**Kick-off memo: mobile degassing machine for aluminium foundries**

Foundries that melt in several crucible furnaces want one machine that they can push from furnace to furnace. It spins a graphite rotor in the melt, blows nitrogen or argon through it, doses flux, and then stills the surface with a graphite baffle. We expect to build 60 a year. It is a middle-priced machine: cost matters, but a stopped furnace costs the customer more.

**Furnace and tools (given)**
- Furnace rim 800 mm above the floor. The chassis must stay 1,000 mm back from the rotor axis.
- Rotor: 800 mm long, 11 kg, internal thread Tr40 x 6. Its tip must reach 550 mm below the rim and lift clear of it, full stroke within 15 s.
- Rotor duty: up to 500 rpm at 13.7 N m; gas to 30 L/min at up to 5 bar.
- Baffle: 40 mm thick, 4 kg, two M10 holes 55 mm apart. It moves at least 150 mm independently of the rotor. The melt pushes it sideways with 300 N, 500 mm below its holder.
- Flux hopper: 15 kg full, clamps on a round lip 80 mm across and 3 mm thick. Dose up to 1 L of granules a minute into the rotor's vortex.

**Moving and standing**
- Pushed by hand, at most 700 kg without tools.
- Passes a 900 mm gangway with its wheels in any position, and a 3.4 m door. At most 3.0 m long.
- Does not tip on a 10 degree slope, raised and loaded, nor when a tool snags or lands on the rim.

**Supply and safety**
- 380 V three-phase, 50 Hz, from a 16 A five-pole socket.
- The emergency stop halts every drive, but gas keeps flowing so that metal cannot fill the rotor.
- Expect radiant heat, salt dust and gloved operators.

Processes and suppliers are open.

**Design reasoning**

**What the furnace rim dictates**

The rotor is 800 mm long and the rim is 800 mm high, so the rotor's mounting face must rise well above 1,600 mm. For a tip 550 mm below the rim it must come down to 1,050 mm. I give the lift 1,260 mm between rubber buffers. Limit switches stop it about 40 mm before each, which leaves 1,178 mm. The rotor's mounting face then travels from 951 to 2,129 mm above the floor.

The worst load is the raised arm with all its tools. I estimate 164 kg of moving structure and drives, plus 30 kg of rotor, baffle and full hopper: 194 x 9.81 = 1.9 kN, centred about 0.85 m ahead of the column. That is a steady moment of 1.6 kN m. A snag adds 600 N at 1.36 m, for 2.4 kN m in all.

**Ballast instead of legs under the furnace**

The spindle stands 1,115 mm ahead of the deck and 1,180 mm ahead of the front axle. Forward legs would balance this cheaply, but the furnace occupies that floor. Ballast has to do it.

The arm and tools weigh about 130 kg m forwards about the front axle. Cart, column and cabinet return only about 110, so without ballast the machine falls over. Four 20 mm steel plates under the deck's rear weigh 198 kg and sit 0.86 m behind the axle, which adds 170 kg m. With these alone the machine would tip forwards at about 10.6 degrees, so a fifth of 47.5 kg lies under them, 0.85 m behind the axle, and adds 40. Its notches are wider than theirs, or the rear castors' brake pedals would strike it as they swivel.

Sideways, I estimate the centre of gravity of the raised and loaded machine 1.18 m up and 30 mm towards the cabinet's side. The castors stand 295 mm out. With the rear ones turned inwards, the tipping line then passes 281 mm out, and (281 - 30) / 1,180 = tan 12.0°. At 265 mm it would be 10.6 degrees, too little for an estimate.

The deck is 6 mm plate, 1,230 x 710 mm, with welded skirts and beams. Two fixed castors stand in front and two swivel castors behind, each rated 500 kg. All four have brakes, because the arm leaves little load on the rear ones. The front pedals point forwards, where a boot reaches them from the side.

**A level arm on a column**

A swinging arm would be simpler than a slide. At 1.36 m radius and 1,178 mm of travel it would tilt about 26 degrees each way, and the rotor with it. I choose an arm that stays level on a vertical carriage.

The column is a 140 x 140 x 5 mm tube. Raised, the arm bends it so that the spindle sinks 2.7 mm: 1.6 kN m over 2.03 m on 7.9 million mm⁴, times 1.36 m. A 100 x 100 x 5 mm tube would give almost 8 mm.

Two size 20 profile rails lie on the column's sides. With blocks 300 mm apart, 2.4 kN m puts about 4 kN sideways on each. Each rail lies against a shoulder, one in front of its rail and one behind, so at either block height one of them backs the push. Seats and shoulders are milled after the strips are welded to the column, because welding would pull finished seats out of line.

**Lifting without hydraulics**

A hydraulic cylinder would be compact, but a burst hose beside molten aluminium is a fire. I use a 10B roller chain, a 17-tooth sprocket and a 60:1 worm reducer with a 0.75 kW brake motor. The drive gives 5.1 N m x 60 x 0.6 / 43.2 mm = 4.25 kN against 1.9 kN, at 105 mm/s. The worm is not trusted to hold the arm; the spring-applied brake does that.

A load monitor stops the lift at 600 N of snag going up and at 1,000 N of landing going down. I estimate tipping at 1,580 and 2,450 N.

**Keeping the rotor motor away from the heat**

A motor straight above the spindle gives only 5.1 N m, and the rotor needs 13.7. I put a 0.75 kW motor halfway along the arm, 674 mm from the spindle. Two V-belts run inside the 150 x 200 x 4 mm arm on pulleys of 50 and 140 mm. That gives 1,400 / 2.8 = 500 rpm and 5.1 x 2.8 x 0.96 = 13.7 N m at the pulley, before the spindle's own drag. An inverter sets the speed.

The 42CrMo4 spindle runs in two 6208 bearings 140 mm apart, in a cartridge that lifts out whole. The rotor screws onto a separate stainless coupling, so a worn thread is renewed without opening the bearings. The coupling's neck is 36 mm across, 34 mm long and bored 15.25 mm. Its thermal resistance is 0.034 / (16 x 0.000835) = 2.5 K/W, which is meant to hold the seal near 150 °C; the heat flow that decides it is still to be worked out. A fibre-lined shield covers the head from below.

**Flux into the vortex**

A slide valve under the hopper would be cheaper but meters badly. I use a 50 mm screw of 40 mm pitch, which sweeps 66 cm³ a turn. At 70 rpm and about 30% fill that is 1.4 L/min. Its gearmotor gives 1.57 x 20 x 0.9 = 28 N m against an assumed 20.

The chute leans 40 degrees and aims about 35 mm off the rotor's axis. One left-handed turn behind the spout keeps granules off the end bush.

**A baffle that resists the swirl**

The baffle hangs on a 40 x 20 mm steel bar, standing on edge to the push. At the lower stop, 300 N acts 1.03 m below the lower guide block: 310 N m, or 58 MPa in the plain bar and about 80 MPa at the weakest of its screw holes. Laid flat, the plain bar would see twice as much.

A module 2 rack and an 80:1 worm drive give 1.7 x 80 x 0.48 / 28 mm = 2.3 kN. One welded plate holds both rail blocks and the pinion's bush, so the tooth mesh does not depend on a screwed bracket.

**Sixty a year: saw, laser and weld**

Casting patterns would not pay at this volume. The frame is sawn tube and laser-cut S235 plate, welded and painted. Machining is kept for places that need it, such as rail seats, shafts, bearing housings, the chain anchor, and the head, which is bored and faced after its floor is welded in. The cabinet is folded DC01 sheet.

Motors, reducers, rails, chains, bearings, castors, union, valves and controls are bought.

**Cables and gas**

Power, sensor leads and an 8 mm gas tube ride in a drag chain with a 25 x 57 mm opening between column and carriage. Gas passes filter-regulator, valve, flowmeter and rotary union into the hollow spindle. The valve's supply bypasses the stop circuit.

**Building and servicing it**

The carriage rests on its lower buffer while the arm is stood on two toes and screwed on; then the chain is pinned and tensioned. The spindle cartridge is built on the bench and let down into the head. A 160 x 90 mm hatch gives access to the motor pulley, and bracket slots allow 25 mm of slack and 30 mm of take-up for the belts.

**Check against the brief**

- Chassis setback: met, 1,045 mm at the front brake pedals against 1,000.
- Rotor depth and lift: met, 649 mm below the rim and 529 mm above it. At full depth with the baffle down, its holder dips about 47 mm below the rim, and the chute's tip about 11 mm.
- Stroke time: met, 11 of 15 s.
- Rotor thread: met, Tr40 x 6. Speed: met, 500 rpm. Torque: missed at rated load; the union's drag of 0.3 N m leaves 13.4 of 13.7 N m, before seal and bearings. It needs a stronger motor and inverter.
- Gas: regulator and union are rated 10 bar and the flowmeter 30 L/min; flow, and valve and flowmeter at 5 bar, to be tested.
- Baffle: stroke met, about 167 mm between sensors for 150 asked. Cold, the bar carries the side load, at about 80 MPa against a yield of 235; its strength in the heat at the holder is to be worked out, and the grip of the holder's two M8 screws is to be tested. The jaws fit its 40 mm thickness and M10 holes.
- Hopper lip: met, 80 mm across and 3 mm thick. Flux rate and aim: to be tested.
- Mass: estimated at 637 to 677 of 700 kg, before guards and locking pin; to be weighed, and the push by hand measured.
- Width: met, about 866 of 900 mm at the worst angle of both rear castors. Height: met, 3,070 of 3,400 mm fully raised. Length: met, 2,713 of 3,000 mm.
- 10 degree slope: to be tested. Forwards, the fifth ballast plate raises 150 kg m to 190, and 190 / 150 x tan 10.6° gives about 13 degrees. Sideways I estimate 12 degrees, towards the cabinet's side, where the heavy units hang.
- Snag and landing: to be tested for the lift. Missed for the baffle, whose drive gives 2.3 kN where 1,580 N tips the machine; it needs its own load monitor or a slipping clutch.
- Supply: met, 2.8 kW or about 6 A through a 16 A inlet.
- Emergency stop with gas on: provided in the circuit; to be tested.
- Heat, salt dust and gloved use: to be tested.
- Cost: not costed; parts and labour must be priced before release.

Some weak spots stay open. Besides torque and baffle snag, the first two are misses: guards and a locking pin. The model that follows has neither, and it is not released until both are in. Chain, sprocket, feeder coupling, rack and pinion have no guards. Each needs a fixed one, whose shape is still to be worked out: the chain's must let the carriage pass, the coupling's must leave the gearbox's screws within reach, and the rack's must clear 210 mm of travel. The carriage has no parking pawl and must rest on its buffer before the chain is opened. A locking pin must hold it to the column while anyone works under the raised arm, with a switch that blocks the lift. The pin's seat in the column and the switch's place in the stop circuit are still to be worked out. How well the castors' brakes hold on a slope is to be tested, so the machine parks on level floor, and it is pushed with the arm lowered. The thick conduit is open at both ends and needs seals against salt dust. The motors are wired without plugs, which must be added so that one can be changed quickly. The feeder must be run empty, and is cleared through its end cap.

design.py (build123d, millimetres) builds the pieces and their assembly, and ends with product, the parts list, where each made piece names the folder of its shop programs. Its other words: bodies: what moves as one, the first standing still; joins: how the copies of a body hold; joints: a tree, each at 0 in the pose drawn; stops: copies that meet at the end of a range; loops: pins that close a linkage; couples: gears, screws, belts and cables; followers: pushed along until they touch; rolls: how it runs on the floor; cables: drawn only; order: each copy with the way it comes from, and how far; show: about six seconds of the product at work; along: threaded on before the wire is fixed; in_place: wound, tied or threaded where it sits; carries: the load of its use; yearly: how many are made in a year; spec: the ratings, loads, sizes and flows of such a product; turn: leaves its place by turning; drives: what moves each axis; tools: tool points with their payload; unit: two parts of one bought reducer or screw. Part 1 of 6:

FILE: design.py
"""Mobile rotary degasser for molten aluminium, with flux screw and baffle lift.

The origin is on the floor under the column; the arm points along +x, the cabinet door faces -y.
Graphite rotor, graphite baffle and flux hopper are fitted on site."""
import math
from collections import namedtuple
from functools import cache

from build123d import *


# ---------------------------------------------------------------- cart
DECK_L, DECK_W, DECK_T = 1230, 710, 6
DECK_FRONT, DECK_TOP = 245, 270
DECK_X, DECK_UNDER = DECK_FRONT - DECK_L / 2, DECK_TOP - DECK_T
SKIRT_H, SKIRT_T = 85, 5
BEAM_W, BEAM_H, BEAM_WALL = 40, 60, 2
WEIGHT_L, WEIGHT_W, WEIGHT_T, WEIGHTS = 560, 620, 20, 4  # under the deck's rear, against the overhang of the arm
WEIGHT_NECK = (145, 400)  # between the swivel castors
LOW_WEIGHT_NECK = (185, 380)  # a fifth plate lies lowest, clear of the swivelling brake pedals
WEIGHT_X = DECK_FRONT - DECK_L + SKIRT_T
WHEEL_D, WHEEL_W, CASTOR_H, CASTOR_T, CASTOR_TRAIL, CASTOR_HUB = 150, 46, 190, 6, 55, 54
CASTOR_PLATE, CASTOR_BOLTS = (140, 110), (105, 80)  # EN 12532 top plate, M10
FIXED_PLATE, FIXED_BOLTS = (115, 100), (84, 71)  # the short plate of the heavy series, M10, brings the front axle up to the skirt
FIXED_X, SWIVEL_X, CASTOR_Y = 180, -910, 295
SWIVELLED = (80, 0)
PAD_T, STOOL, STOOL_WALL, VENT = 10, 60, 4, 5.5
POST, POST_WALL, POST_SPAN, POST_Y = 50, 2, 420, 110
HANDLE_Z, HANDLE_X, HANDLE_D, HANDLE_L, HANDLE_COPE = 1085, -1142, 32, 500, 8
TALL_POST_TOP = 1630
CRUSH_D, CRUSH_WALL = 12, 1.5  # sleeves round the cabinet's bolts

# ---------------------------------------------------------------- column and lift
FOOT, FOOT_T, FOOT_R, FOOT_BOLTS, FOOT_SINK = 480, 12, 30, 410, 27
COLUMN, COLUMN_WALL, COLUMN_L = 140, 5, 2470
COLUMN_Z = DECK_TOP + FOOT_T
CAP_Z = COLUMN_Z + COLUMN_L
CAP_BACK, CAP_FRONT, CAP_W, CAP_T = -232, 74, 180, 12
UPRIGHT_X, UPRIGHT_Y = -195, 45
EYE_Z, EYE_L = (890, 1060, 1950), 40
RISER_D = 20
GUSSET_L, GUSSET_H, GUSSET_T = 85, 100, 10
Rail = namedtuple("Rail", "w h holes end hole head sink top block_w body block_l steel_l pitch_l pitch_w thread deep")
RAIL_PITCH = 60
LIFT_RAIL = Rail(20, 17.5, 37, 20, 6, 9.5, 8.5, 30, 63, 42, 77.5, 50.5, 40, 53, 6, 10)  # size 20, flanged blocks
BAFFLE_RAIL = Rail(15, 15, 11, 10, 4.5, 7.5, 5.3, 28, 34, 34, 61.4, 39.4, 26, 26, 4, 6)  # size 15
RAIL_Z = 510
STRIP_W, STRIP_T, STRIP_SEAT, STRIP_SHOULDER = 25, 10, 5, 8
RAIL_Y = COLUMN / 2 + STRIP_SEAT
CHAIN_PITCH, CHAIN_ROLLER, CHAIN_INNER, CHAIN_PLATE_H, CHAIN_PLATE_T, CHAIN_PIN, CHAIN_PIN_L = 15.875, 10.16, 9.65, 14.7, 1.7, 5.08, 19.6  # ISO 606 10B-1
CHAIN_LINKS, SPROCKET_TEETH, SPROCKET_T, SPROCKET_L, SPROCKET_HUB, CHAIN_X = 332, 17, 9, 60, 60, 113
SPROCKET_R = CHAIN_PITCH / 2 / math.sin(math.pi / SPROCKET_TEETH)
CHAIN_CENTRES = (CHAIN_LINKS - SPROCKET_TEETH) / 2 * CHAIN_PITCH
Reducer = namedtuple("Reducer", "centres low high long wide hub flange_at bore lug holes")
LIFT_BOX = Reducer(75, 86, 119, 172, 112, 120, 112.5, 28, 14, (90, 120))  # NMRV 075
BAFFLE_BOX = Reducer(50, 60, 84, 120, 85, 92, 80, 25, 12, (70, 80))  # NMRV 050
BAFFLE_BOX_END = (70, 104, 0, 12)  # the holes of its end face lie 40 below and 64 above the output
Motor = namedtuple("Motor", "wide long cowl flange bolts shaft stub box_at box_top gland stack")
LIFT_MOTOR = Motor(126, 222, 68, 200, 165, 19, 40, 40, 105, -1, 75)  # IEC 80 B5
ROTOR_MOTOR = Motor(130, 222, 42, 0, 0, 19, 42, 36, 100, 1, 75)  # IEC 80 B3
BAFFLE_MOTOR = Motor(120, 230, 36, 160, 130, 14, 30, 42, 108, -1, 55)  # IEC 71 B5
FEED_MOTOR = Motor(122, 175, 52, 0, 0, 12, 22, 22, 100, 1, 47)
TERMINAL_BOX, GLAND_D, GLAND_L, LABEL_AT = 76, 24, 16, 95
LIFT_RATIO, BAFFLE_RATIO, FEED_RATIO = 60, 80, 20
LIFT_BOX_X = 7
LIFT_Z = CAP_Z + CAP_T + LIFT_BOX.low
IDLER_Z = LIFT_Z - CHAIN_CENTRES
CHEEK_X, CHEEK_T, CHEEK_W, CHEEK_H = 130, 15, 70, 108
IDLER_UP, IDLER_DOWN = 3, 15  # to close the chain, and to take up a link of wear
IDLER_BOLT, IDLER_W, IDLER_RACE, JACK_L = 16, 18, 26, 60  # the idler has its own ball bearing
WASHER_D, WASHER_T, SHAFT_TAP = 36, 4, 20  # shaft end washers
LIFT_COLLAR, LIFT_COLLAR_L = 35, 4
SLIP, PRESS = 0.03, 0.01  # play of a piece that slides in (H7); on a ground bearing journal (k6) and off a tight seat (M7)
Key = namedtuple("Key", "w h long depth")  # DIN 6885 A
REDUCER_KEY, SPROCKET_KEY, SPINDLE_KEY, PINION_KEY, AUGER_KEY = Key(8, 7, 70, 4), Key(8, 7, 56, 4), Key(10, 8, 28, 5), Key(6, 6, 22, 3.5), Key(5, 5, 20, 3)
LIFT_DOWN, LIFT_UP = 540, 720
BUFFER_D, BUFFER_H, BUFFER_STUD, BUFFER_X, BUFFER_LUG = 40, 30, 20, 47, (25, 60, 100)
SWITCH_PLATE, SWITCH_PLATE_T, SWITCH_BOLTS, SWITCH_Z = (82, 100), 6, (62, 76), (1180, 2555)
CLAMP_W, CLAMP_HOLE, CLAMP_HOLE_Y, CLAMP_HOLES = 120, 25, -4, 52
SWITCH_BODY, SWITCH_HOLES, SWITCH_HEAD, SWITCH_PIVOT = (28, 64, 26), (20, 40), 35, 16
LEVER_L, LEVER_T, LEVER_SWING, ROLLER_D, ROLLER_W, ROLLER_Y = 30, 3, 75, 18, 8, 70  # its contacts open at 20 and at 42 degrees

# ---------------------------------------------------------------- carriage and arm
CARRIAGE_Z, CARRIAGE_H, SIDE_T, SIDE_BACK, SIDE_FRONT = 1440, 390, 12, -97, 138
SIDE_Y = RAIL_Y + LIFT_RAIL.top
BUFFER_Y = SIDE_Y + SIDE_T / 2
CARRIAGE_W = 2 * (SIDE_Y + SIDE_T)
CROSS_W = CARRIAGE_W + 6  # front and back plate
BLOCK_Z = (45, CARRIAGE_H - 45)
FRONT_T, BACK_T = 12, 6
TOE_H, TOE_PLAY = 12, 0.3
FRONT_SCREWS, BACK_SCREWS = (30, 98, 166, 234, 302, 370), (20, 195, 370)  # heights on the carriage
CAM_Z, CAM_L, CAM_H, CAM_RAMP, CAM_T, CAM_HOLES = 1777, 160, 20, 35, 15, 40
ANCHOR_LINK, ANCHOR_SPAN = 82, 5  # the anchor takes the place of five links, and a connecting link pins each end of the chain to it
ANCHOR_W, ANCHOR_FOOT, ANCHOR_HOLES, ANCHOR_TONGUE, ANCHOR_EYE, ANCHOR_PIN = 40, 56, (22, 34), 12.8, 7.5, 5.2  # fits the connecting link of ISO 606 10B-1
ANCHOR_Z = LIFT_Z - (ANCHOR_LINK + ANCHOR_SPAN / 2) * CHAIN_PITCH
ARM_X, ARM_Z, ARM_H = SIDE_FRONT + FRONT_T, 1545, 200
ARM_W, ARM_WALL = 150, 4
INSERT_D, INSERT_L = 16, 12
HATCH, HATCH_Z, HATCH_LID, HATCH_SCREWS = (160, 90, 12), 1680, (200, 104), (180, 70)  # in the arm's far side, to lay the belts on
ARM_TOP = ARM_Z + ARM_H
CLIP_W, CLIP_T, CLIP_REACH = 15, 2, 10  # P-clips hold the conduits and the gas tube on the arm
BUNDLE_CLIP, CONDUIT_CLIP, GAS_CLIP = (30, 415, 1720), (20, 900, 1645), (8, 1110, -14)  # bore, and the place of the screw
ROOT_L, ROOT_H, ROOT_T, ROOT_Y = 145, 80, 8, 61
SPINDLE_X, HEAD, HEAD_WALL, FLOOR_Z, FLOOR_T = 1360, 180, 5, 1466, 12
HEAD_X, HEAD_Z = SPINDLE_X - HEAD / 2, FLOOR_Z + FLOOR_T
FACED_D, FACED = 114, 1  # the cartridge's seat is bored and faced in the welded head
SEAT_Z = HEAD_Z - FACED
BELT_WINDOW = (142, 30, 7)
COVER_W, COVER_T, COVER_LAP, COVER_LIP, COVER_HOLE, COVER_SCREWS = 176, 3, 35, 30, 34, 100
SHIELD_D, SHIELD_H, SHIELD_T, SHIELD_GAP = 390, 48, 3, 8
SHIELD_HOLE, SHIELD_BOLTS, SHIELD_NOTCH, SHIELD_NOTCH_Y, BOARD_T, BOARD_HOLE, BOARD_SLEEVE = 76, 130, 130, -85, 25, 90, 12
SHIELD_TOP = FLOOR_Z - SHIELD_GAP

# ---------------------------------------------------------------- rotor drive, inside the arm and head
NOSE_Z, NOSE_D, NOSE_PITCH, NOSE_L, NOSE_RELIEF, NOSE_DEPTH, NOSE_ANGLE = 1405, 40, 6, 45, 10, 3.5, 30  # Tr40 x 6 for the graphite rotor
NOSE_CREST = 0.366 * NOSE_PITCH
COLLAR_D, COLLAR_L, COLLAR_FLATS, BREAK_D, BREAK_L = 70, 10, 65, 36, 34  # the stainless neck is a heat break of 2.5 K/W, which keeps the seal near 150 C
PILOT_D, PILOT_L, STUD_D, STUD_PITCH, STUD_L, STUD_RELIEF = 28, 10, 27, 2, 18, 4  # M27 x 2, tightened by the drive
SPINDLE_Z = NOSE_Z + NOSE_L + COLLAR_L + BREAK_L
SEAL_LAND, GAS_BORE, UNION_THREAD, G_PITCH, UNION_TAP = 50, 15.25, 16.66, 25.4 / 19, 14  # G3/8
BEARING_D, BEARING_OD, BEARING_W, BEARING_SPAN, LOW_BEARING_Z = 40, 80, 18, 140, 1514  # 6208
TOP_BEARING_Z = LOW_BEARING_Z + BEARING_SPAN
SPINDLE_TOP, PULLEY_BORE, NUT_THREAD, NUT_PITCH, NUT_H, SLEEVE_D = 1760, 35, 30, 1.5, 11, 48.3  # GUK nut, M30 x 1.5
NECK_D, NECK_L, FLATS, FLATS_L = 27, 17, 24, 11  # a spanner holds the spindle here while the rotor is screwed on
CARTRIDGE_D, CARTRIDGE_SPIGOT, CARTRIDGE_SPIGOT_L, CARTRIDGE_BOLTS, SEAL_OD, SEAL_W, SEAL_Z, SEAL_LIP = 110, 82, 10, 96, 68, 8, 1500, 65
CARTRIDGE_RIM, CARTRIDGE_WAIST, WAIST_FLANK, LID_T, LID_SPIGOT = 20, 92, 18, 8, 3.5
END_FLOAT = 0.5  # both outer rings are a sliding fit; the upper one moves as the spindle warms
CARTRIDGE_TOP = TOP_BEARING_Z + BEARING_W + END_FLOAT + LID_SPIGOT
SMALL_PULLEY, LARGE_PULLEY, BELT_CENTRES, BELT_Z, BELT_STEP = 50, 140, 674, 1724, 12  # XPZ 1650
BELT_W, BELT_H, BELT_PROUD, GROOVE_DEEP, GROOVE_ANGLE, SMALL_GROOVE_ANGLE, PULLEY_RIM, PULLEY_WEB = 9.7, 8, 2, 11, 38, 34, 28, 10  # ISO 4183 SPZ
PULLEY_TOP, PULLEY_L = BELT_Z + PULLEY_WEB / 2, 36
UNION_D, UNION_Z, UNION_L, UNION_PORT, UNION_STUD, UNION_SEAL = 42, 1776, 62, 40, 12, (17.3, 23.8, 2)
STAY_W, STAY_FOOT, STAY_H, STAY_STUD_Z, MOUNT, MOUNT_STUD = 30, 30, 52, 1790, 15, 10  # a rubber mount lets the union follow the spindle

# ---------------------------------------------------------------- rotor motor bracket
MOTOR_X, MOTOR_Z, MOTOR_SHOULDER = SPINDLE_X - BELT_CENTRES, 1757, 2
MOTOR_HEIGHT, MOTOR_FEET, MOTOR_FEET_AT, MOTOR_FOOT_T = 80, (125, 100), 100, 10  # IEC 80 B3
BRACKET_L, BRACKET_W, BRACKET_H, BRACKET_T = 146, 180, 184, 8
BRACKET_X = MOTOR_X - MOTOR_HEIGHT
BRACKET_BOLTS, BRACKET_BOLTS_AT, PULLEY_SLOT = (50, 90), 75, 64
BELT_SLACKEN, BELT_TAKE_UP = 25, 30  # the bracket slides so far in to lay the belts on, and out to tension them

# ---------------------------------------------------------------- flux feeder
FEED_Y, FEED_Z = -160, 1685
TUBE_X, TUBE_L, TUBE_D, TUBE_WALL, BRANCH_D, PORT_D = 542, 590, 60, 3, 57, 50
RING_D, RING_T, RING_BOLTS, END_T = 100, 8, 82, 12
RING_HOLE, REGISTER_D, REGISTER_L, REGISTER_PLAY, HOUSING_NOSE = 54, 70, 3, 0.1, 52  # the flanges are welded to the tube's ends on a mandrel; their turned registers centre both bearings
INLET_X, INLET_H, LIP_D, LIP_T = 686, 92, 80, 3
SPOUT_X, SPOUT_DROP, CHUTE_L, CHUTE_ANGLE, CHUTE_CUT = 1056, 175, 250, 40, 30
CHUTE_SWING = 22  # toward the rotor, so that the flux falls into its vortex
COPE_START = 8  # a branch pipe begins this far from the feed tube's axis
EAR_X, EAR_W, EAR_T, EAR_GAP, EAR_BOLTS, EAR_BOLT_Y, LUG_L, LUG_T = (610, 1092), 50, 8, 10, 26, -102, 45, 10
AUGER_D, FLIGHT_W, FLIGHT_T, FLIGHT_PITCH, FLIGHT_TURNS, FLIGHT_X = 20, 15, 3, 40, 12, 575
RETURN_PITCH, RETURN_X = 30, 1083  # one left-handed turn behind the spout keeps the flux off the end bearing
AUGER_BEARING, AUGER_SEAL_W, BUSH, HOUSING_LIP, HOUSING_SPIGOT, END_SOCKET = (17, 35, 10), 7, (16, 22, 16), 3, 14, 11  # 6003
BUSH_TIGHT, BUSH_PLAY, BUSH_GAP, CIRCLIP, CIRCLIP_GROOVE = 0.07, 0.12, 2, 1.5, (37, 1.6)  # DIN 472 35 x 1.5
GEAR_X, GEAR_D, GEAR_L, GEAR_NOSE, GEAR_SHAFT, GEAR_HEIGHT, GEAR_FEET, GEAR_FOOT_T = 373, 124, 72, 17, 22, 90, (55, 140), 10
COUPLING_X, COUPLING_D, COUPLING_HUB, COUPLING_JAW = 498, 55, 23, 14
GEAR_FEET_X, SHELF_X, SHELF_L, SHELF_W, SHELF_T, APRON_L, APRON_H, APRON_BOLTS, APRON_BOLT_Z = 420, 340, 135, 165, 8, 120, 57, 70, 1567
SHELF_TOP = FEED_Z - GEAR_HEIGHT
AUGER_X, AUGER_END = COUPLING_X + COUPLING_JAW / 2, TUBE_X + TUBE_L + END_T - 3
AUGER_BEARING_X = TUBE_X - END_T + HOUSING_LIP
BUSH_X = TUBE_X + TUBE_L - HOUSING_SPIGOT + END_SOCKET

# ---------------------------------------------------------------- baffle lift
TIP_X, TIP_W, TIP_Z, TIP_H, TIP_T = 1157, 111, 1600, 350, 10
TIP_SHELF_L, TIP_SHELF_W, TIP_RIB_X, TIP_RIB_T, TIP_BOLTS, TIP_BOLT_Z = 143, 150, 1246, 8, (50, 50), 1646
BAFFLE_BOX_X, PINION_Y = 1230, -165
PINION_Z = TIP_Z + TIP_H + TIP_T + BAFFLE_BOX.long / 2
MODULE, PINION_TEETH, PINION_BORE, PINION_HUB = 2, 28, 20, 10
PINION_BUSH = (30, 36, 20)  # in the guide plate, so that one piece holds both pinion and rack
BAR_W, BAR_T, BAR_X, BAR_Z, BAR_TOP = 40, 20, 1360, 1420, 2270  # on edge to the swirl of the melt
BAR_FACE, RACK = BAR_X + BAR_W, 20
RACK_Z, RACK_L, RACK_SCREWS, RACK_SINK = 1500, 680, (1570, 1750, 1930, 2110), 13.6
RACK_BACK = PINION_Y + MODULE * PINION_TEETH / 2 + RACK - MODULE
BAR_Y = RACK_BACK + BAR_T / 2
BAFFLE_DOWN, BAFFLE_UP = 130, 80
GUIDE_T, GUIDE_Z, GUIDE_TOP, GUIDE_EDGE, GUIDE_LOBE, GUIDE_BLOCKS = 15, 1510, 2145, -145, 30, (1764, 2106)
GUIDE_X = BAR_X - BAFFLE_RAIL.top - GUIDE_T
RIB_Z, RIB_TOP, RIB_W, RIB_T = 1520, 1945, 45, 8
DOG_T, DOG_H, DOG_Z, DOG_GAP, DOG_HOLES, SENSOR_L = 20, 40, 1960, 2, 24, 32
SENSOR_Y = RACK_BACK - DOG_T / 2
JAW_W, JAW_H, JAW_T, JAW_Z, JAW_BOLTS, BAFFLE_HOLES = 82, 130, 6, 1360, (1437, 1472), (1390, 1445)

# ---------------------------------------------------------------- drag chain, 25 x 57 inside
DRAG_PITCH, DRAG_H, DRAG_W, DRAG_INSIDE, DRAG_PIN = 45, 35, 74, (25, 57), 14
DRAG_X, DRAG_Y, DRAG_Z = -180, -198, 1785
DRAG_UP, DRAG_ARCH, DRAG_DOWN = 7, 4, 9  # links in the fixed leg, the arch and the moving leg
DRAG_TURN = 180 / (DRAG_ARCH + 1)
DRAG_FOOT, DRAG_FOOT_T, DRAG_END_L, DRAG_BOLTS, DRAG_BOLT_AT = 22, 5, 70, 36, 52
DRAG_PLATE_H, DRAG_PLATE_Z, DRAG_PLATE_T, DRAG_PLATE_Y = 105, 1700, 6, -238
DRAG_ARM_H, DRAG_ARM_FOOT, DRAG_ARM_T, DRAG_ARM_BOLTS = 50, 45, 6, 26
Lane = namedtuple("Lane", "d across up x y")  # a cable, its place in the drag chain and in the gland of the cabinet's floor
FEEDER_LANE, ROTOR_LANE, BAFFLE_LANE, EARTH_LANE = Lane(9, 20, 0, 7, -7), Lane(9, 5, 0, 7, 7), Lane(6.2, -10, 0, -5, 10), Lane(4, 12.5, -8, -4, 2)
SENSOR_LANES, GAS_LANE, EARTH_DROPS = (Lane(4, -3, -8, -12, 3), Lane(4, -16, -8, -3, -12)), Lane(8, -23, 0, 0, 0), (Lane(4, 0, 0, -11, -6), Lane(4, 0, 0, -4, -5))
LIFT_LANE, SWITCH_LANES = Lane(7.3, 0, 0, -3, 0), (Lane(4, 0, 0, 3.5, -3), Lane(4, 0, 0, 3.5, 3))  # in the gland of the cabinet's back
ARM_LANES = (FEEDER_LANE, ROTOR_LANE, BAFFLE_LANE, EARTH_LANE, *SENSOR_LANES)

# ---------------------------------------------------------------- control cabinet
CAB_X, CAB_Z, CAB_W, CAB_H, CAB_D, SHEET, CAB_FLANGE = -700, 1345, 500, 600, 180, 1.5, 20
CAB_BACK = -POST_Y - POST / 2
DOOR_D, DOOR_GAP, CORNER = 18, 2, 4.5
CAB_LIP, FOAM_W, FOAM_T = 13.5, 12, 7
DOOR_Y = CAB_BACK - CAB_D - DOOR_GAP - DOOR_D
POST_X = (CAB_X - POST_SPAN / 2, CAB_X + POST_SPAN / 2)
SCREEN, SCREEN_CUT, SCREEN_Z, SCREEN_PROUD, SCREEN_DEEP = (272, 200), (257, 187), 105, 6, 48
GLASS, GLASS_Z = (220, 128), 2
CLIP_SPAN, CLIP_AT, CLIP_SCREW = 160, 12, 5.5
BUTTON_PITCH, BUTTON_ROWS, BUTTON_HOLE, BUTTON_NOTCH = 100, (-117, -197), 22.5, (3.2, 24.1)  # IEC 60947-5-1 panel holes with their key notch
LOCK_AT, LOCK_TONGUE, LOCK_HANDLE = (-182, -17), 62, 42
LOCK_FLATS, LOCK_SQUARE = 20.1, 8  # the quarter-turn lock's flatted cut-out, 22.5 x 20.1
HINGE_Z, HINGE_D, HINGE_PIN, HINGE_L, DOOR_SWING = (-200, 200), 10, 5, 50, 183
BEACON_AT, BEACON_D, BEACON_BASE, BEACON_H, BEACON_BOLTS = (160, -95), 90, 52, 160, 56
PANEL, PANEL_Z, PANEL_T, PANEL_GAP, PANEL_STUDS, PANEL_STUD = (450, 390), 80, 2, 12, 300, (8, 30)  # the plate hangs on four weld studs
CAB_BOLTS = 350  # the cabinet has its own four bolts through the posts
PANEL_Y = CAB_BACK - SHEET - PANEL_GAP - PANEL_T
DIN_L, SHORT_DIN_L, DIN_X, SHORT_DIN_X, DIN_ROWS, DIN_END = 250, 110, -70, 120, (125, -5, -135), 10  # EN 60715 rail 35 x 7.5
INVERTER, INVERTER_AT, INVERTER_HOLES = (72, 128, 120), ((100, 50), (182, 50)), 118
INLET_AT, INLET_BOLTS, INLET_HOLE, LIFT_GLAND_AT, EARTH_AT = (0, -175), 56, 44, (150, -175), (-110, -175)  # on the back wall
CONDUIT_AT, CONDUIT_GLAND = (-70, -65), 40  # in the floor
FAN_AT, OUTLET_AT, FILTER, FILTER_CUT, FILTER_SCREWS, FILTER_T = (120, -90), (-95, 150), 116, 92, 104, 4  # in the floor and the right wall
GAS_IN_AT, GROMMET_HOLE = (-165, -165), 14  # on the back wall
VALVE_AT, VALVE_HOLES = (-123, -51), 20  # inside the left wall
METER_AT, METER_PORTS, GAS_OUT_AT = (-70, -105), 120, (-65, 275)  # on the right wall
FRL_IN, FRL_PORT, BOWL_THREAD, BOWL_TAP = -28, 28, 27, 8
FRL_X, FRL_Y, FRL_Z, FRL_STEP, FRL_SCREWS, FRL_SCREW_Z = -927, -165, 852, 50, (-904, -892), 905

X, Y, Z = Vector(1, 0, 0), Vector(0, 1, 0), Vector(0, 0, 1)
CUT = Mode.SUBTRACT
LOW, HIGH = (Align.CENTER, Align.CENTER, Align.MIN), (Align.CENTER, Align.CENTER, Align.MAX)
PITCH = {4: 0.7, 5: 0.8, 6: 1, 8: 1.25, 10: 1.5, 12: 1.75, 16: 2}
CLEAR = {4: 4.5, 5: 5.5, 6: 6.6, 8: 9, 10: 11, 12: 13.5}
PILOT = 3.3  # for a tapping screw ST4.2


# ================================================================ features that many pieces use
def on(x, y, z, up=Z, along=None):
    """A place whose own z points along up, and its own x along along."""
    return Location(Plane((x, y, z), x_dir=along or (Y if abs(up.X) > 0.99 else X), z_dir=up))


def grid(a, b, x=0, y=0):
    return [(x + i * a / 2, y + j * b / 2) for i in (-1, 1) for j in (-1, 1)]


def circle(d, count, start=0):
    return [(d / 2 * math.cos(math.radians(start + 360 * k / count)), d / 2 * math.sin(math.radians(start + 360 * k / count))) for k in range(count)]


def block(x0, x1, y0, y1, z0, z1, mode=Mode.ADD):
    with Locations(((x0 + x1) / 2, (y0 + y1) / 2, (z0 + z1) / 2)):
        Box(abs(x1 - x0), abs(y1 - y0), abs(z1 - z0), mode=mode)


def rod(d, z0, z1, *places, mode=Mode.ADD):
    """A cylinder along the z of each place."""
    with Locations(*(places or [(0, 0)])):
        with Locations((0, 0, (z0 + z1) / 2)):
            Cylinder(d / 2, abs(z1 - z0), mode=mode)


def hexagon(across, z0, z1, place=Location(), mode=Mode.ADD):
    with BuildSketch(Plane(place).offset(z0)) as flats:
        RegularPolygon(across / 2, 6, major_radius=False)
    extrude(flats.sketch, amount=z1 - z0, mode=mode)


def turned(outline, place=Location(), mode=Mode.ADD):
    """Revolves an outline of (diameter, z) about the z of place."""
    with BuildSketch(Plane(place * Plane.XZ.location)) as half:
        Polygon(*[(d / 2, z) for d, z in outline], align=None)
    revolve(half.sketch, Axis(place.position, Plane(place).z_dir), mode=mode)


def plate(outline, thick):
    with BuildSketch() as flat:
        Polygon(*outline, align=None)
    extrude(flat.sketch, amount=thick, dir=Z)


def rounded_plate(w, h, r, z0, z1, at=(0, 0), mode=Mode.ADD):
    with BuildSketch(Plane.XY.offset(z0)) as flat:
        with Locations(at):
            RectangleRounded(w, h, r)
    extrude(flat.sketch, amount=z1 - z0, mode=mode)


def box_section(w, h, wall, long):
    """EN 10219 hollow section along z."""
    with BuildSketch() as section:
        RectangleRounded(w, h, 2 * wall)
        RectangleRounded(w - 2 * wall, h - 2 * wall, wall, mode=CUT)
    extrude(section.sketch, amount=long)


def pipe(d, wall, z0, z1):
    rod(d, z0, z1)
    rod(d - 2 * wall, z0, z1, mode=CUT)


def folded(middle, thick, plane, wide):
    """Sheet bent along the line through its middle, inside radius one thickness, wide across the plane."""
    with BuildSketch(plane) as section:
        with BuildLine():
            FilletPolyline(*middle, radius=1.5 * thick)
        trace(line_width=thick)
    extrude(section.sketch, amount=wide / 2, both=True, dir=plane.z_dir)


def holes(d, deep, *places):
    """Holes that go in along -z of each place, or up from the underside of a plate at each (x, y)."""
    rod(d, *((-deep, 0) if isinstance(places[0], Location) else (0, deep)), *places, mode=CUT)


def blind_taps(d, deep, *places):
    """Tapped deep, drilled three pitches further."""
    core, floor = d - PITCH[d], deep + 3 * PITCH[d]
    for place in places:
        turned([(0, 0), (d, 0), (d, -deep), (core, -deep), (core, -floor), (0, -floor - 0.3 * core)], place, CUT)


def keyway(key, d, z):
    """A closed keyway in the +y side of a shaft along z."""
    with BuildSketch(Plane((0, d / 2 - key.depth, z), x_dir=Z, z_dir=Y)) as slot:
        SlotOverall(key.long, key.w)
    extrude(slot.sketch, amount=key.h, mode=CUT)


def key_top(key, d):
    return d / 2 - key.depth + key.h


def keyed_bore(d, key, z0, z1):
    rod(d, z0, z1, mode=CUT)
    block(-key.w / 2, key.w / 2, 0, key_top(key, d) + 0.3, z0, z1, CUT)


def stepped(*steps, edge=1):
    """The outline of a shaft from steps of (diameter, from, to), with a lead-in at each end and shoulder."""
    outline = []
    for k, (d, z0, z1) in enumerate(steps):
        before, after = steps[k - 1][0] if k else 0, steps[k + 1][0] if k + 1 < len(steps) else 0
        outline += [(d - 2 * edge, z0), (d, z0 + edge)] if before < d - 2 * edge else [(d, z0)]
        outline += [(d, z1 - edge), (d - 2 * edge, z1)] if after < d - 2 * edge else [(d, z1)]
    return outline


def solid_shaft(outline):
    turned([(0, outline[0][1]), *outline, (0, outline[-1][1])])


# ================================================================ cart
FOOT_CORNERS = grid(FOOT_BOLTS, FOOT_BOLTS)
FOOT_SIDES = circle(FOOT_BOLTS, 4)
CASTORS = [(x, side * CASTOR_Y) for x in (FIXED_X, SWIVEL_X) for side in (-1, 1)]
CASTOR_SCREWS = [at for castor, bolts in zip(CASTORS, (FIXED_BOLTS, FIXED_BOLTS, CASTOR_BOLTS, CASTOR_BOLTS)) for at in grid(*bolts, *castor)]
STOOL_L = DECK_UNDER - CASTOR_H - PAD_T
HANDLE_RAIL_L = POST_X[0] - POST / 2 - HANDLE_X - HANDLE_COPE
CAB_BOLT_Z = [CAB_Z + PANEL_Z + side * CAB_BOLTS / 2 for side in (-1, 1)]


def make_deck_plate():
    with BuildPart() as deck:
        Box(DECK_L, DECK_W, DECK_T, align=LOW)
        holes(CLEAR[12], DECK_T, *[(x - DECK_X, y) for x, y in FOOT_CORNERS])
    return deck.part


@cache
def make_long_skirt():
    with BuildPart() as skirt:
        Box(SKIRT_T, SKIRT_H, DECK_L, align=LOW)
    return skirt.part


@cache
def make_end_skirt():
    with BuildPart() as skirt:
        Box(SKIRT_T, SKIRT_H, DECK_W - 2 * SKIRT_T, align=LOW)
    return skirt.part


@cache
def make_deck_beam():
    with BuildPart() as beam:
        box_section(BEAM_W, BEAM_H, BEAM_WALL, DECK_L - 2 * SKIRT_T - WEIGHT_L)
        holes(VENT, BEAM_WALL, on(0, -BEAM_H / 2, POST, -Y))  # vent for welding
    return beam.part


def counterweight(long, wide):
    half = [(0, wide / 2), (long, wide / 2), (long, WEIGHT_W / 2), (WEIGHT_L, WEIGHT_W / 2)]
    plate([(x, -y) for x, y in half] + half[::-1], WEIGHT_T)


@cache
def make_counterweight():
    with BuildPart() as weight:
        counterweight(*WEIGHT_NECK)
        fillet(weight.edges().filter_by(Axis.Z), 10)
    return weight.part


def make_low_counterweight():
    with BuildPart() as weight:
        counterweight(*LOW_WEIGHT_NECK)
        fillet(weight.edges().filter_by(Axis.Z), 10)
    return weight.part


@cache
def make_castor_stool():
    with BuildPart() as stool:
        box_section(STOOL, STOOL, STOOL_WALL, STOOL_L)
    return stool.part


def castor_pad(size, bolts):
    rounded_plate(*size, 8, 0, PAD_T)
    holes(10, PAD_T, *grid(*bolts))
    holes(20, PAD_T, (0, 0))  # drains the stool


@cache
def make_castor_pad():
    with BuildPart() as pad:
        castor_pad(CASTOR_PLATE, CASTOR_BOLTS)
    return pad.part


@cache
def make_front_pad():
    with BuildPart() as pad:
        castor_pad(FIXED_PLATE, FIXED_BOLTS)
    return pad.part


def cabinet_post():
    box_section(POST, POST, POST_WALL, TALL_POST_TOP - DECK_TOP)
    holes(CRUSH_D + 0.2, POST, *[on(0, -POST / 2, z - DECK_TOP, -Y) for z in CAB_BOLT_Z])


@cache
def make_crush_sleeve():
    with BuildPart() as sleeve:
        pipe(CRUSH_D, CRUSH_WALL, 0, POST)
    return sleeve.part


def make_regulator_post():
    with BuildPart() as post:
        cabinet_post()
        holes(PILOT, POST_WALL, *[on(x - POST_X[0], -POST / 2, FRL_SCREW_Z - DECK_TOP, -Y) for x in FRL_SCREWS])
    return post.part


def make_cabinet_post():
    with BuildPart() as post:
        cabinet_post()
    return post.part


@cache
def make_short_post():
    with BuildPart() as post:
        box_section(POST, POST, POST_WALL, HANDLE_Z + POST / 2 - DECK_TOP)
    return post.part


def post_tie(long):
    box_section(POST, POST, POST_WALL, long)
    holes(VENT, POST_WALL, on(0, -POST / 2, long / 2, -Y))  # vent for welding, underneath


@cache
def make_side_tie():
    with BuildPart() as tie:
        post_tie(POST_SPAN - POST)
    return tie.part


@cache
def make_cross_tie():
    with BuildPart() as tie:
        post_tie(2 * POST_Y - POST)
    return tie.part


@cache
def make_handle_arm():
    with BuildPart() as arm:
        post_tie(HANDLE_RAIL_L)
        rod(HANDLE_D, -POST, POST, on(0, 0, HANDLE_RAIL_L + HANDLE_COPE, X), mode=CUT)  # coped to the push bar
    return arm.part


def make_push_bar():
    with BuildPart() as bar:
        pipe(HANDLE_D, POST_WALL, -HANDLE_L / 2, HANDLE_L / 2)
    return bar.part


# ================================================================ column
RAIL_HOLE_Z = [RAIL_Z + LIFT_RAIL.end + k * RAIL_PITCH for k in range(LIFT_RAIL.holes)]
STRIP_L = RAIL_HOLE_Z[-1] + LIFT_RAIL.end - RAIL_Z
LIFT_BOX_BOLTS = grid(*LIFT_BOX.holes, LIFT_BOX_X)
DRAG_BOLT_Y = (DRAG_Y - DRAG_BOLTS / 2, DRAG_Y + DRAG_BOLTS / 2)


def make_foot_plate():
    with BuildPart() as foot:
        rounded_plate(FOOT, FOOT, FOOT_R, 0, FOOT_T)
        with Locations(*[(x, y, FOOT_T) for x, y in FOOT_CORNERS]):
            CounterSinkHole(CLEAR[12] / 2, FOOT_SINK / 2, counter_sink_angle=90)
        holes(8, FOOT_T, *FOOT_SIDES)
        holes(14, FOOT_T, (0, 0), (UPRIGHT_X, -UPRIGHT_Y), (UPRIGHT_X, UPRIGHT_Y))
    return foot.part


def make_column():
    with BuildPart() as column:
        box_section(COLUMN, COLUMN, COLUMN_WALL, COLUMN_L)
        holes(5, COLUMN_WALL, *[on(0, side * COLUMN / 2, z - COLUMN_Z, Y * side) for side in (-1, 1) for z in RAIL_HOLE_Z])
    return column.part


@cache
def make_rail_strip():
    """It runs along x from the rail's lower end, and lies on the column at z = 0."""
    edge = LIFT_RAIL.w / 2
    with BuildPart() as strip:
        block(0, STRIP_L, -edge, STRIP_W - edge, 0, STRIP_SHOULDER)
        block(0, STRIP_L, -edge, edge, STRIP_SEAT, STRIP_SHOULDER, CUT)
        holes(5, STRIP_SEAT, *[(z - RAIL_Z, 0) for z in RAIL_HOLE_Z])
    return strip.part


@cache
def make_upright():
    with BuildPart() as upright:
        box_section(POST, POST, POST_WALL, COLUMN_L)
    return upright.part


@cache
def make_conduit_eye():
    with BuildPart() as eye:
        Box(EYE_L, 2 * UPRIGHT_Y - POST, SWITCH_PLATE_T, align=LOW)
        holes(CLAMP_HOLE, SWITCH_PLATE_T, (0, 0))
    return eye.part


def gusset(long, high, thick, toe=5):
    plate([(0, 0), (long, 0), (long, toe), (toe, high), (0, high)], thick)


@cache
def make_foot_gusset():
    with BuildPart() as rib:
        gusset(GUSSET_L, GUSSET_H, GUSSET_T)
    return rib.part


def make_cap_plate():
    with BuildPart() as cap:
        rounded_plate(CAP_FRONT - CAP_BACK, CAP_W, 3, 0, CAP_T, ((CAP_FRONT + CAP_BACK) / 2, 0))
        holes(10, CAP_T, *LIFT_BOX_BOLTS)
    return cap.part


def make_idler_cheek():
    with BuildPart() as cheek:
        block(-CHEEK_W / 2, CHEEK_W / 2, 0, CHEEK_H, 0, CHEEK_T)
        with BuildSketch():  # the idler's bolt moves in this slot to tension the chain
            with Locations((0, IDLER_Z - COLUMN_Z + (IDLER_UP - IDLER_DOWN) / 2)):
                SlotCenterToCenter(IDLER_UP + IDLER_DOWN, IDLER_BOLT + 0.5, rotation=90)
        extrude(amount=CHEEK_T, mode=CUT)
        holes(8, CHEEK_H - IDLER_Z + COLUMN_Z, on(0, CHEEK_H, CHEEK_T / 2, Y))  # jack screw
    return cheek.part


@cache
def make_buffer_lug():
    wide, long, high = BUFFER_LUG
    with BuildPart() as lug:
        block(-wide / 2, wide / 2, 0, long, 0, high)
        blind_taps(8, BUFFER_STUD + 3, on(0, BUFFER_Y - COLUMN / 2, high))
    return lug.part


def make_drag_chain_plate():
    with BuildPart() as bracket:
        block(DRAG_PLATE_Y - DRAG_Y, -UPRIGHT_Y - POST / 2 - DRAG_Y, 0, DRAG_PLATE_H, 0, DRAG_PLATE_T)
        holes(6, DRAG_PLATE_T, *[(y - DRAG_Y, DRAG_Z - DRAG_BOLT_AT - DRAG_PLATE_Z) for y in DRAG_BOLT_Y])
    return bracket.part


@cache
def make_switch_plate():
    with BuildPart() as mount:
        rounded_plate(*SWITCH_PLATE, 4, 0, SWITCH_PLATE_T)
        holes(6, SWITCH_PLATE_T, *grid(*SWITCH_BOLTS))
        holes(4, SWITCH_PLATE_T, *grid(*SWITCH_HOLES))
    return mount.part


@cache
def make_clamp_plate():
    with BuildPart() as clamp:
        rounded_plate(CLAMP_W, SWITCH_PLATE[1], 4, 0, SWITCH_PLATE_T, ((SWITCH_PLATE[0] - CLAMP_W) / 2, 0))
        holes(CLEAR[6], SWITCH_PLATE_T, *grid(*SWITCH_BOLTS))
        holes(CLAMP_HOLE, SWITCH_PLATE_T, *[(CLAMP_HOLE_Y - UPRIGHT_Y, side * CLAMP_HOLES / 2) for side in (-1, 1)])  # the conduits end here
    return clamp.part


# The shafts lie along z; each reducer shaft has its origin in the reducer's middle.
SPROCKET_FACE = LIFT_BOX.hub / 2 + LIFT_COLLAR_L + SPROCKET_L
LIFT_SHAFT = stepped((LIFT_BOX.bore - SLIP, 1 - LIFT_BOX.hub / 2, LIFT_BOX.hub / 2), (LIFT_COLLAR, LIFT_BOX.hub / 2, SPROCKET_FACE - SPROCKET_L),
                     (LIFT_BOX.bore - SLIP, SPROCKET_FACE - SPROCKET_L, SPROCKET_FACE - 1))
LIFT_KEYWAYS = [(REDUCER_KEY, LIFT_BOX.bore, 0), (SPROCKET_KEY, LIFT_BOX.bore, SPROCKET_FACE - SPROCKET_L / 2 - 0.5)]
PINION_FACE = BAR_FACE - BAFFLE_BOX_X
PINION_SHAFT = stepped((BAFFLE_BOX.bore - SLIP, 1 - BAFFLE_BOX.hub / 2, BAFFLE_BOX.hub / 2), (PINION_BUSH[0] - BUSH_PLAY, BAFFLE_BOX.hub / 2, PINION_FACE - RACK - PINION_HUB),
                       (PINION_BORE - SLIP, PINION_FACE - RACK - PINION_HUB, PINION_FACE - 1))
PINION_KEYWAYS = [(REDUCER_KEY, BAFFLE_BOX.bore, 0), (PINION_KEY, PINION_BORE, PINION_FACE - (RACK + PINION_HUB) / 2 - 0.5)]


def reducer_shaft(outline, keyways):
    solid_shaft(outline)
    for seat in keyways:
        keyway(*seat)
    blind_taps(8, SHAFT_TAP, on(0, 0, outline[0][1], -Z), on(0, 0, outline[-1][1]))


def make_lift_shaft():
    with BuildPart() as shaft:
        reducer_shaft(LIFT_SHAFT, LIFT_KEYWAYS)
    return shaft.part


def make_pinion_shaft():
    with BuildPart() as shaft:
        reducer_shaft(PINION_SHAFT, PINION_KEYWAYS)
    return shaft.part


@cache
def make_end_washer():
    with BuildPart() as washer:
        rod(WASHER_D, 0, WASHER_T)
        holes(CLEAR[8], WASHER_T, (0, 0))
    return washer.part


# ================================================================ carriage
DRAG_HEADINGS = [90] * DRAG_UP + [90 - DRAG_TURN * (k + 1) for k in range(DRAG_ARCH)] + [-90] * DRAG_DOWN
DRAG_PINS = [(DRAG_X + DRAG_PITCH * sum(math.cos(math.radians(a)) for a in DRAG_HEADINGS[:k]),
              DRAG_Z + DRAG_PITCH * sum(math.sin(math.radians(a)) for a in DRAG_HEADINGS[:k])) for k in range(len(DRAG_HEADINGS) + 1)]
DRAG_ARM_X, DRAG_ARM_Z = DRAG_PINS[-1][0] + DRAG_FOOT, DRAG_PINS[-1][1] - DRAG_BOLT_AT
DRAG_ARM_SCREWS = [(DRAG_ARM_X + DRAG_ARM_FOOT - 14, DRAG_ARM_Z + side * DRAG_ARM_BOLTS / 2) for side in (-1, 1)]
BLOCK_BOLTS = [at for z in BLOCK_Z for at in grid(LIFT_RAIL.pitch_w, LIFT_RAIL.pitch_l, 0, z)]
EDGE_Y = (-SIDE_Y - SIDE_T / 2, SIDE_Y + SIDE_T / 2)
ANCHOR_BOLTS = grid(*ANCHOR_HOLES, -SPROCKET_R, ANCHOR_Z)


def side_plate():
    block(SIDE_BACK, SIDE_FRONT, 0, CARRIAGE_H, 0, SIDE_T)
    block(SIDE_FRONT, ARM_X, 0, TOE_H, 0, SIDE_T)
    holes(CLEAR[6], SIDE_T, *BLOCK_BOLTS)
    blind_taps(6, 16, *[on(SIDE_FRONT, z, SIDE_T / 2, X) for z in FRONT_SCREWS], *[on(SIDE_BACK, z, SIDE_T / 2, -X) for z in BACK_SCREWS])


def make_near_side_plate():
    with BuildPart() as side:
        side_plate()
        holes(6, SIDE_T, *[(x, z - CARRIAGE_Z) for x, z in DRAG_ARM_SCREWS])
    return side.part


def make_far_side_plate():
    with BuildPart() as side:
        side_plate()
    return side.part


def make_back_plate():
    with BuildPart() as back:
        block(-CROSS_W / 2, CROSS_W / 2, 0, CARRIAGE_H, 0, BACK_T)
        holes(CLEAR[6], BACK_T, *[(y, z) for y in EDGE_Y for z in BACK_SCREWS])
        holes(CLEAR[5], BACK_T, *[(ROLLER_Y, CAM_Z - CARRIAGE_Z + side * CAM_HOLES / 2) for side in (-1, 1)])
    return back.part


def make_switch_cam():
    with BuildPart() as cam:
        plate([(-CAM_L / 2, 0), (CAM_L / 2, 0), (CAM_L / 2, 4), (CAM_L / 2 - CAM_RAMP, CAM_H), (CAM_RAMP - CAM_L / 2, CAM_H), (-CAM_L / 2, 4)], CAM_T)
        blind_taps(5, 10, *[on(side * CAM_HOLES / 2, 0, CAM_T / 2, -Y) for side in (-1, 1)])
    return cam.part


def make_drag_chain_arm():
    reach = -DRAG_PLATE_Y - CARRIAGE_W / 2
    with BuildPart() as arm:
        folded([(DRAG_ARM_FOOT, DRAG_ARM_T / 2), (DRAG_ARM_T / 2, DRAG_ARM_T / 2), (DRAG_ARM_T / 2, reach)], DRAG_ARM_T, Plane.XZ, DRAG_ARM_H)
        holes(CLEAR[6], DRAG_ARM_T, *[(x - DRAG_ARM_X, z - DRAG_ARM_Z) for x, z in DRAG_ARM_SCREWS])
        holes(6, DRAG_ARM_T, *[on(0, 0, -y - CARRIAGE_W / 2, -X) for y in DRAG_BOLT_Y])
    return arm.part


ANCHOR_PINS, ANCHOR_RISE = ANCHOR_SPAN * CHAIN_PITCH, SIDE_FRONT - CHAIN_X - ANCHOR_TONGUE / 2
ANCHOR_L = ANCHOR_PINS + 2 * ANCHOR_EYE


def make_chain_anchor():
    """It lies along x, with its foot on z = 0 and its tongue below."""
    under = -ANCHOR_RISE - ANCHOR_TONGUE
    with BuildPart() as anchor:
        block(-ANCHOR_FOOT / 2, ANCHOR_FOOT / 2, -ANCHOR_W / 2, ANCHOR_W / 2, -ANCHOR_RISE, 0)
        block(-ANCHOR_L / 2, ANCHOR_L / 2, -ANCHOR_W / 2, ANCHOR_W / 2, under, -ANCHOR_RISE)
        holes(ANCHOR_PIN, ANCHOR_TONGUE, *[on(side * ANCHOR_PINS / 2, 0, -ANCHOR_RISE) for side in (-1, 1)])
        blind_taps(8, 16, *[on(x, y, 0) for y, x in grid(*ANCHOR_HOLES)])
    return anchor.part


# ================================================================ arm and head
ARM_L = HEAD_X - ARM_X
BRACKET_SCREWS = grid(*BRACKET_BOLTS, BRACKET_X - BRACKET_BOLTS_AT)
APRON_SCREWS = [(SHELF_X + APRON_L / 2 + side * APRON_BOLTS / 2, APRON_BOLT_Z) for side in (-1, 1)]
TIP_SCREWS = grid(*TIP_BOLTS, (TIP_X + TIP_RIB_X) / 2, TIP_BOLT_Z)
COVER_SCREW_X, COVER_SCREW_Z, COVER_SCREW_Y = HEAD_X - COVER_LAP / 2, ARM_TOP + COVER_T - COVER_LIP + 9, (-COVER_SCREWS / 2, COVER_SCREWS / 2)
PULLEY_SLOT_X, PULLEY_SLOT_L = MOTOR_X + (BELT_SLACKEN - BELT_TAKE_UP) / 2, PULLEY_SLOT + BELT_SLACKEN + BELT_TAKE_UP
ARM_MIDDLE = on(ARM_X, 0, ARM_Z + ARM_H / 2, X)
HATCH_AT = on(MOTOR_X, ARM_W / 2, HATCH_Z, Y)
INSERTS = [*[Pos(x, y, ARM_TOP) for x, y in BRACKET_SCREWS], *[on(x, -ARM_W / 2, z, -Y) for x, z in APRON_SCREWS + TIP_SCREWS]]
CABLE_CLIPS = [*[on(x, -ARM_W / 2, z, -Y) for _, x, z in (BUNDLE_CLIP, CONDUIT_CLIP)], Pos(*GAS_CLIP[1:], ARM_TOP)]
CARTRIDGE_SCREWS = circle(CARTRIDGE_BOLTS, 6)
SHIELD_SCREWS = grid(SHIELD_BOLTS, SHIELD_BOLTS)


def clip_loop(d):
    return on(0, d / 2 + CLIP_REACH, d / 2 + CLIP_T, X)


def make_front_plate():
    with BuildPart() as front:
        block(-CROSS_W / 2, CROSS_W / 2, 0, CARRIAGE_H, 0, FRONT_T)
        for side in (-1, 1):
            block(side * (SIDE_Y - TOE_PLAY), side * CROSS_W, 0, TOE_H, 0, FRONT_T, CUT)
        holes(CLEAR[6], FRONT_T, *[(y, z) for y in EDGE_Y for z in FRONT_SCREWS])
        holes(CLEAR[8], FRONT_T, *[(y, z - CARRIAGE_Z) for y, z in ANCHOR_BOLTS])
    return front.part


def make_arm():
    """Its z runs along the arm, its y up."""
    with BuildPart() as arm:
        box_section(ARM_W, ARM_H, ARM_WALL, ARM_L)
        with BuildSketch(Plane((0, ARM_H / 2, PULLEY_SLOT_X - ARM_X), x_dir=Z, z_dir=Y)):  # the motor's pulley hangs through
            SlotOverall(PULLEY_SLOT_L, PULLEY_SLOT)
        extrude(amount=-ARM_WALL, mode=CUT)
        hatch = ARM_MIDDLE.inverse() * HATCH_AT
        with BuildSketch(Plane(hatch)):
            RectangleRounded(*HATCH)
        extrude(amount=-ARM_WALL, mode=CUT)
        holes(INSERT_D + 0.2, ARM_WALL, *[ARM_MIDDLE.inverse() * place for place in INSERTS])
        holes(5, ARM_WALL, *[ARM_MIDDLE.inverse() * place for place in CABLE_CLIPS])
        holes(4, ARM_WALL, *[on(y, ARM_H / 2, COVER_SCREW_X - ARM_X, Y) for y in COVER_SCREW_Y], *[hatch * Pos(x, y) for x, y in grid(*HATCH_SCREWS)])
    return arm.part

@cache
def make_thread_bush():
    with BuildPart() as bush:
        rod(INSERT_D, -INSERT_L, 0)
        holes(8, INSERT_L, Pos(0, 0))
    return bush.part


def make_hatch_lid():
    with BuildPart() as lid:
        rounded_plate(*HATCH_LID, 6, 0, COVER_T)
        holes(CLEAR[4], COVER_T, *grid(*HATCH_SCREWS))
    return lid.part


@cache
def make_root_gusset():
    with BuildPart() as rib:
        gusset(ROOT_L, ROOT_H, ROOT_T, 3)
    return rib.part


def make_head_box():
    with BuildPart() as head:
        box_section(HEAD, HEAD, HEAD_WALL, ARM_TOP - HEAD_Z)
        with BuildSketch(Plane((-HEAD / 2, 0, BELT_Z - HEAD_Z), x_dir=Y, z_dir=X)):  # the belts come in from the arm
            RectangleRounded(*BELT_WINDOW)
        extrude(amount=HEAD_WALL, mode=CUT)
        holes(4, HEAD_WALL, *[on(HEAD / 2, y, COVER_SCREW_Z - HEAD_Z, X) for y in COVER_SCREW_Y])
    return head.part


def make_head_floor():
    with BuildPart() as floor:
        rounded_plate(HEAD, HEAD, 2 * HEAD_WALL, 0, FLOOR_T)
        holes(CARTRIDGE_SPIGOT, FLOOR_T, (0, 0))  # H8 pilot of the cartridge
        holes(FACED_D, FACED, Pos(0, 0, FLOOR_T))
        holes(CLEAR[6], FLOOR_T, *CARTRIDGE_SCREWS)
        holes(8, FLOOR_T, *SHIELD_SCREWS)
    return floor.part


def make_guide_rib():  # stands on the back of the guide plate, against the melt's push on the baffle
    long, knee = RIB_TOP - RIB_Z, ARM_TOP - RIB_Z
    with BuildPart() as rib:
        plate([(0, 0), (long, 0), (long, RIB_W / 2), (knee, RIB_W), (0, RIB_W)], RIB_T)
    return rib.part


@cache
def make_feeder_lug():
    with BuildPart() as lug:
        block(-EAR_W / 2, EAR_W / 2, -LUG_L, 0, 0, LUG_T)
        holes(6, LUG_T, *[(side * EAR_BOLTS / 2, EAR_BOLT_Y + ARM_W / 2) for side in (-1, 1)])
    return lug.part


def make_head_cover():
    end = HEAD / 2 + COVER_T / 2
    with BuildPart() as cover:
        folded([(-HEAD / 2 - COVER_LAP, COVER_T / 2), (end + COVER_T, COVER_T / 2), (end + COVER_T, COVER_T - COVER_LIP)], COVER_T, Plane.XZ, COVER_W)
        for side in (-1, 1):  # narrower where it laps the arm
            block(-HEAD, -HEAD / 2, side * (ARM_W / 2 - 10), side * HEAD, 0, COVER_T, CUT)
        holes(COVER_HOLE, COVER_T, (0, 0))
        holes(CLEAR[4], COVER_T, *[(COVER_SCREW_X - SPINDLE_X, y) for y in COVER_SCREW_Y])
        holes(CLEAR[4], COVER_T, *[on(HEAD / 2 + 2 * COVER_T, y, COVER_SCREW_Z - ARM_TOP, X) for y in COVER_SCREW_Y])
    return cover.part


def make_union_stay():
    with BuildPart() as stay:
        folded([(STAY_FOOT, COVER_T / 2), (COVER_T / 2, COVER_T / 2), (COVER_T / 2, STAY_H)], COVER_T, Plane.XZ, STAY_W)
        with BuildSketch(Plane.YZ):  # the mount's stud drops into this fork
            with Locations((0, STAY_H)):
                SlotCenterToCenter(2 * (ARM_TOP + COVER_T + STAY_H - STAY_STUD_Z + 2), CLEAR[4], rotation=90)
        extrude(amount=COVER_T, mode=CUT)
    return stay.part


def shield_disc(d, thick, middle, hole):
    rod(d, 0, thick)
    block(-SHIELD_NOTCH / 2, SHIELD_NOTCH / 2, -d, SHIELD_NOTCH_Y, 0, thick, CUT)  # the baffle holder passes
    holes(middle, thick, (0, 0))
    holes(hole, thick, *SHIELD_SCREWS)


def make_shield_disc():
    with BuildPart() as disc:
        shield_disc(SHIELD_D, SHIELD_T, SHIELD_HOLE, CLEAR[8])
    return disc.part


RIM_GAP = 2 * math.degrees(math.asin(SHIELD_NOTCH / (SHIELD_D - 2 * SHIELD_T)))


def make_shield_rim():
    with BuildPart() as rim:
        with BuildSketch(Plane.XZ):
            with Locations((SHIELD_D / 2, 0)):
                Rectangle(SHIELD_T, SHIELD_H - SHIELD_T, align=(Align.MAX, Align.MIN))
        revolve(axis=Axis.Z, revolution_arc=360 - RIM_GAP)
    return rim.part


# ================================================================ spindle
def up_spindle(z):
    return z - SPINDLE_Z


JOURNALS = [(up_spindle(LOW_BEARING_Z), up_spindle(LOW_BEARING_Z) + BEARING_W + 2), (up_spindle(TOP_BEARING_Z) - 2, up_spindle(TOP_BEARING_Z) + BEARING_W - 1)]
NUT_RELIEF = (up_spindle(PULLEY_TOP) - 3, up_spindle(PULLEY_TOP))
SPINDLE_L = up_spindle(SPINDLE_TOP)
SPINDLE_KEYWAY = (SPINDLE_KEY, PULLEY_BORE, up_spindle(PULLEY_TOP) - PULLEY_L / 2 - 2)
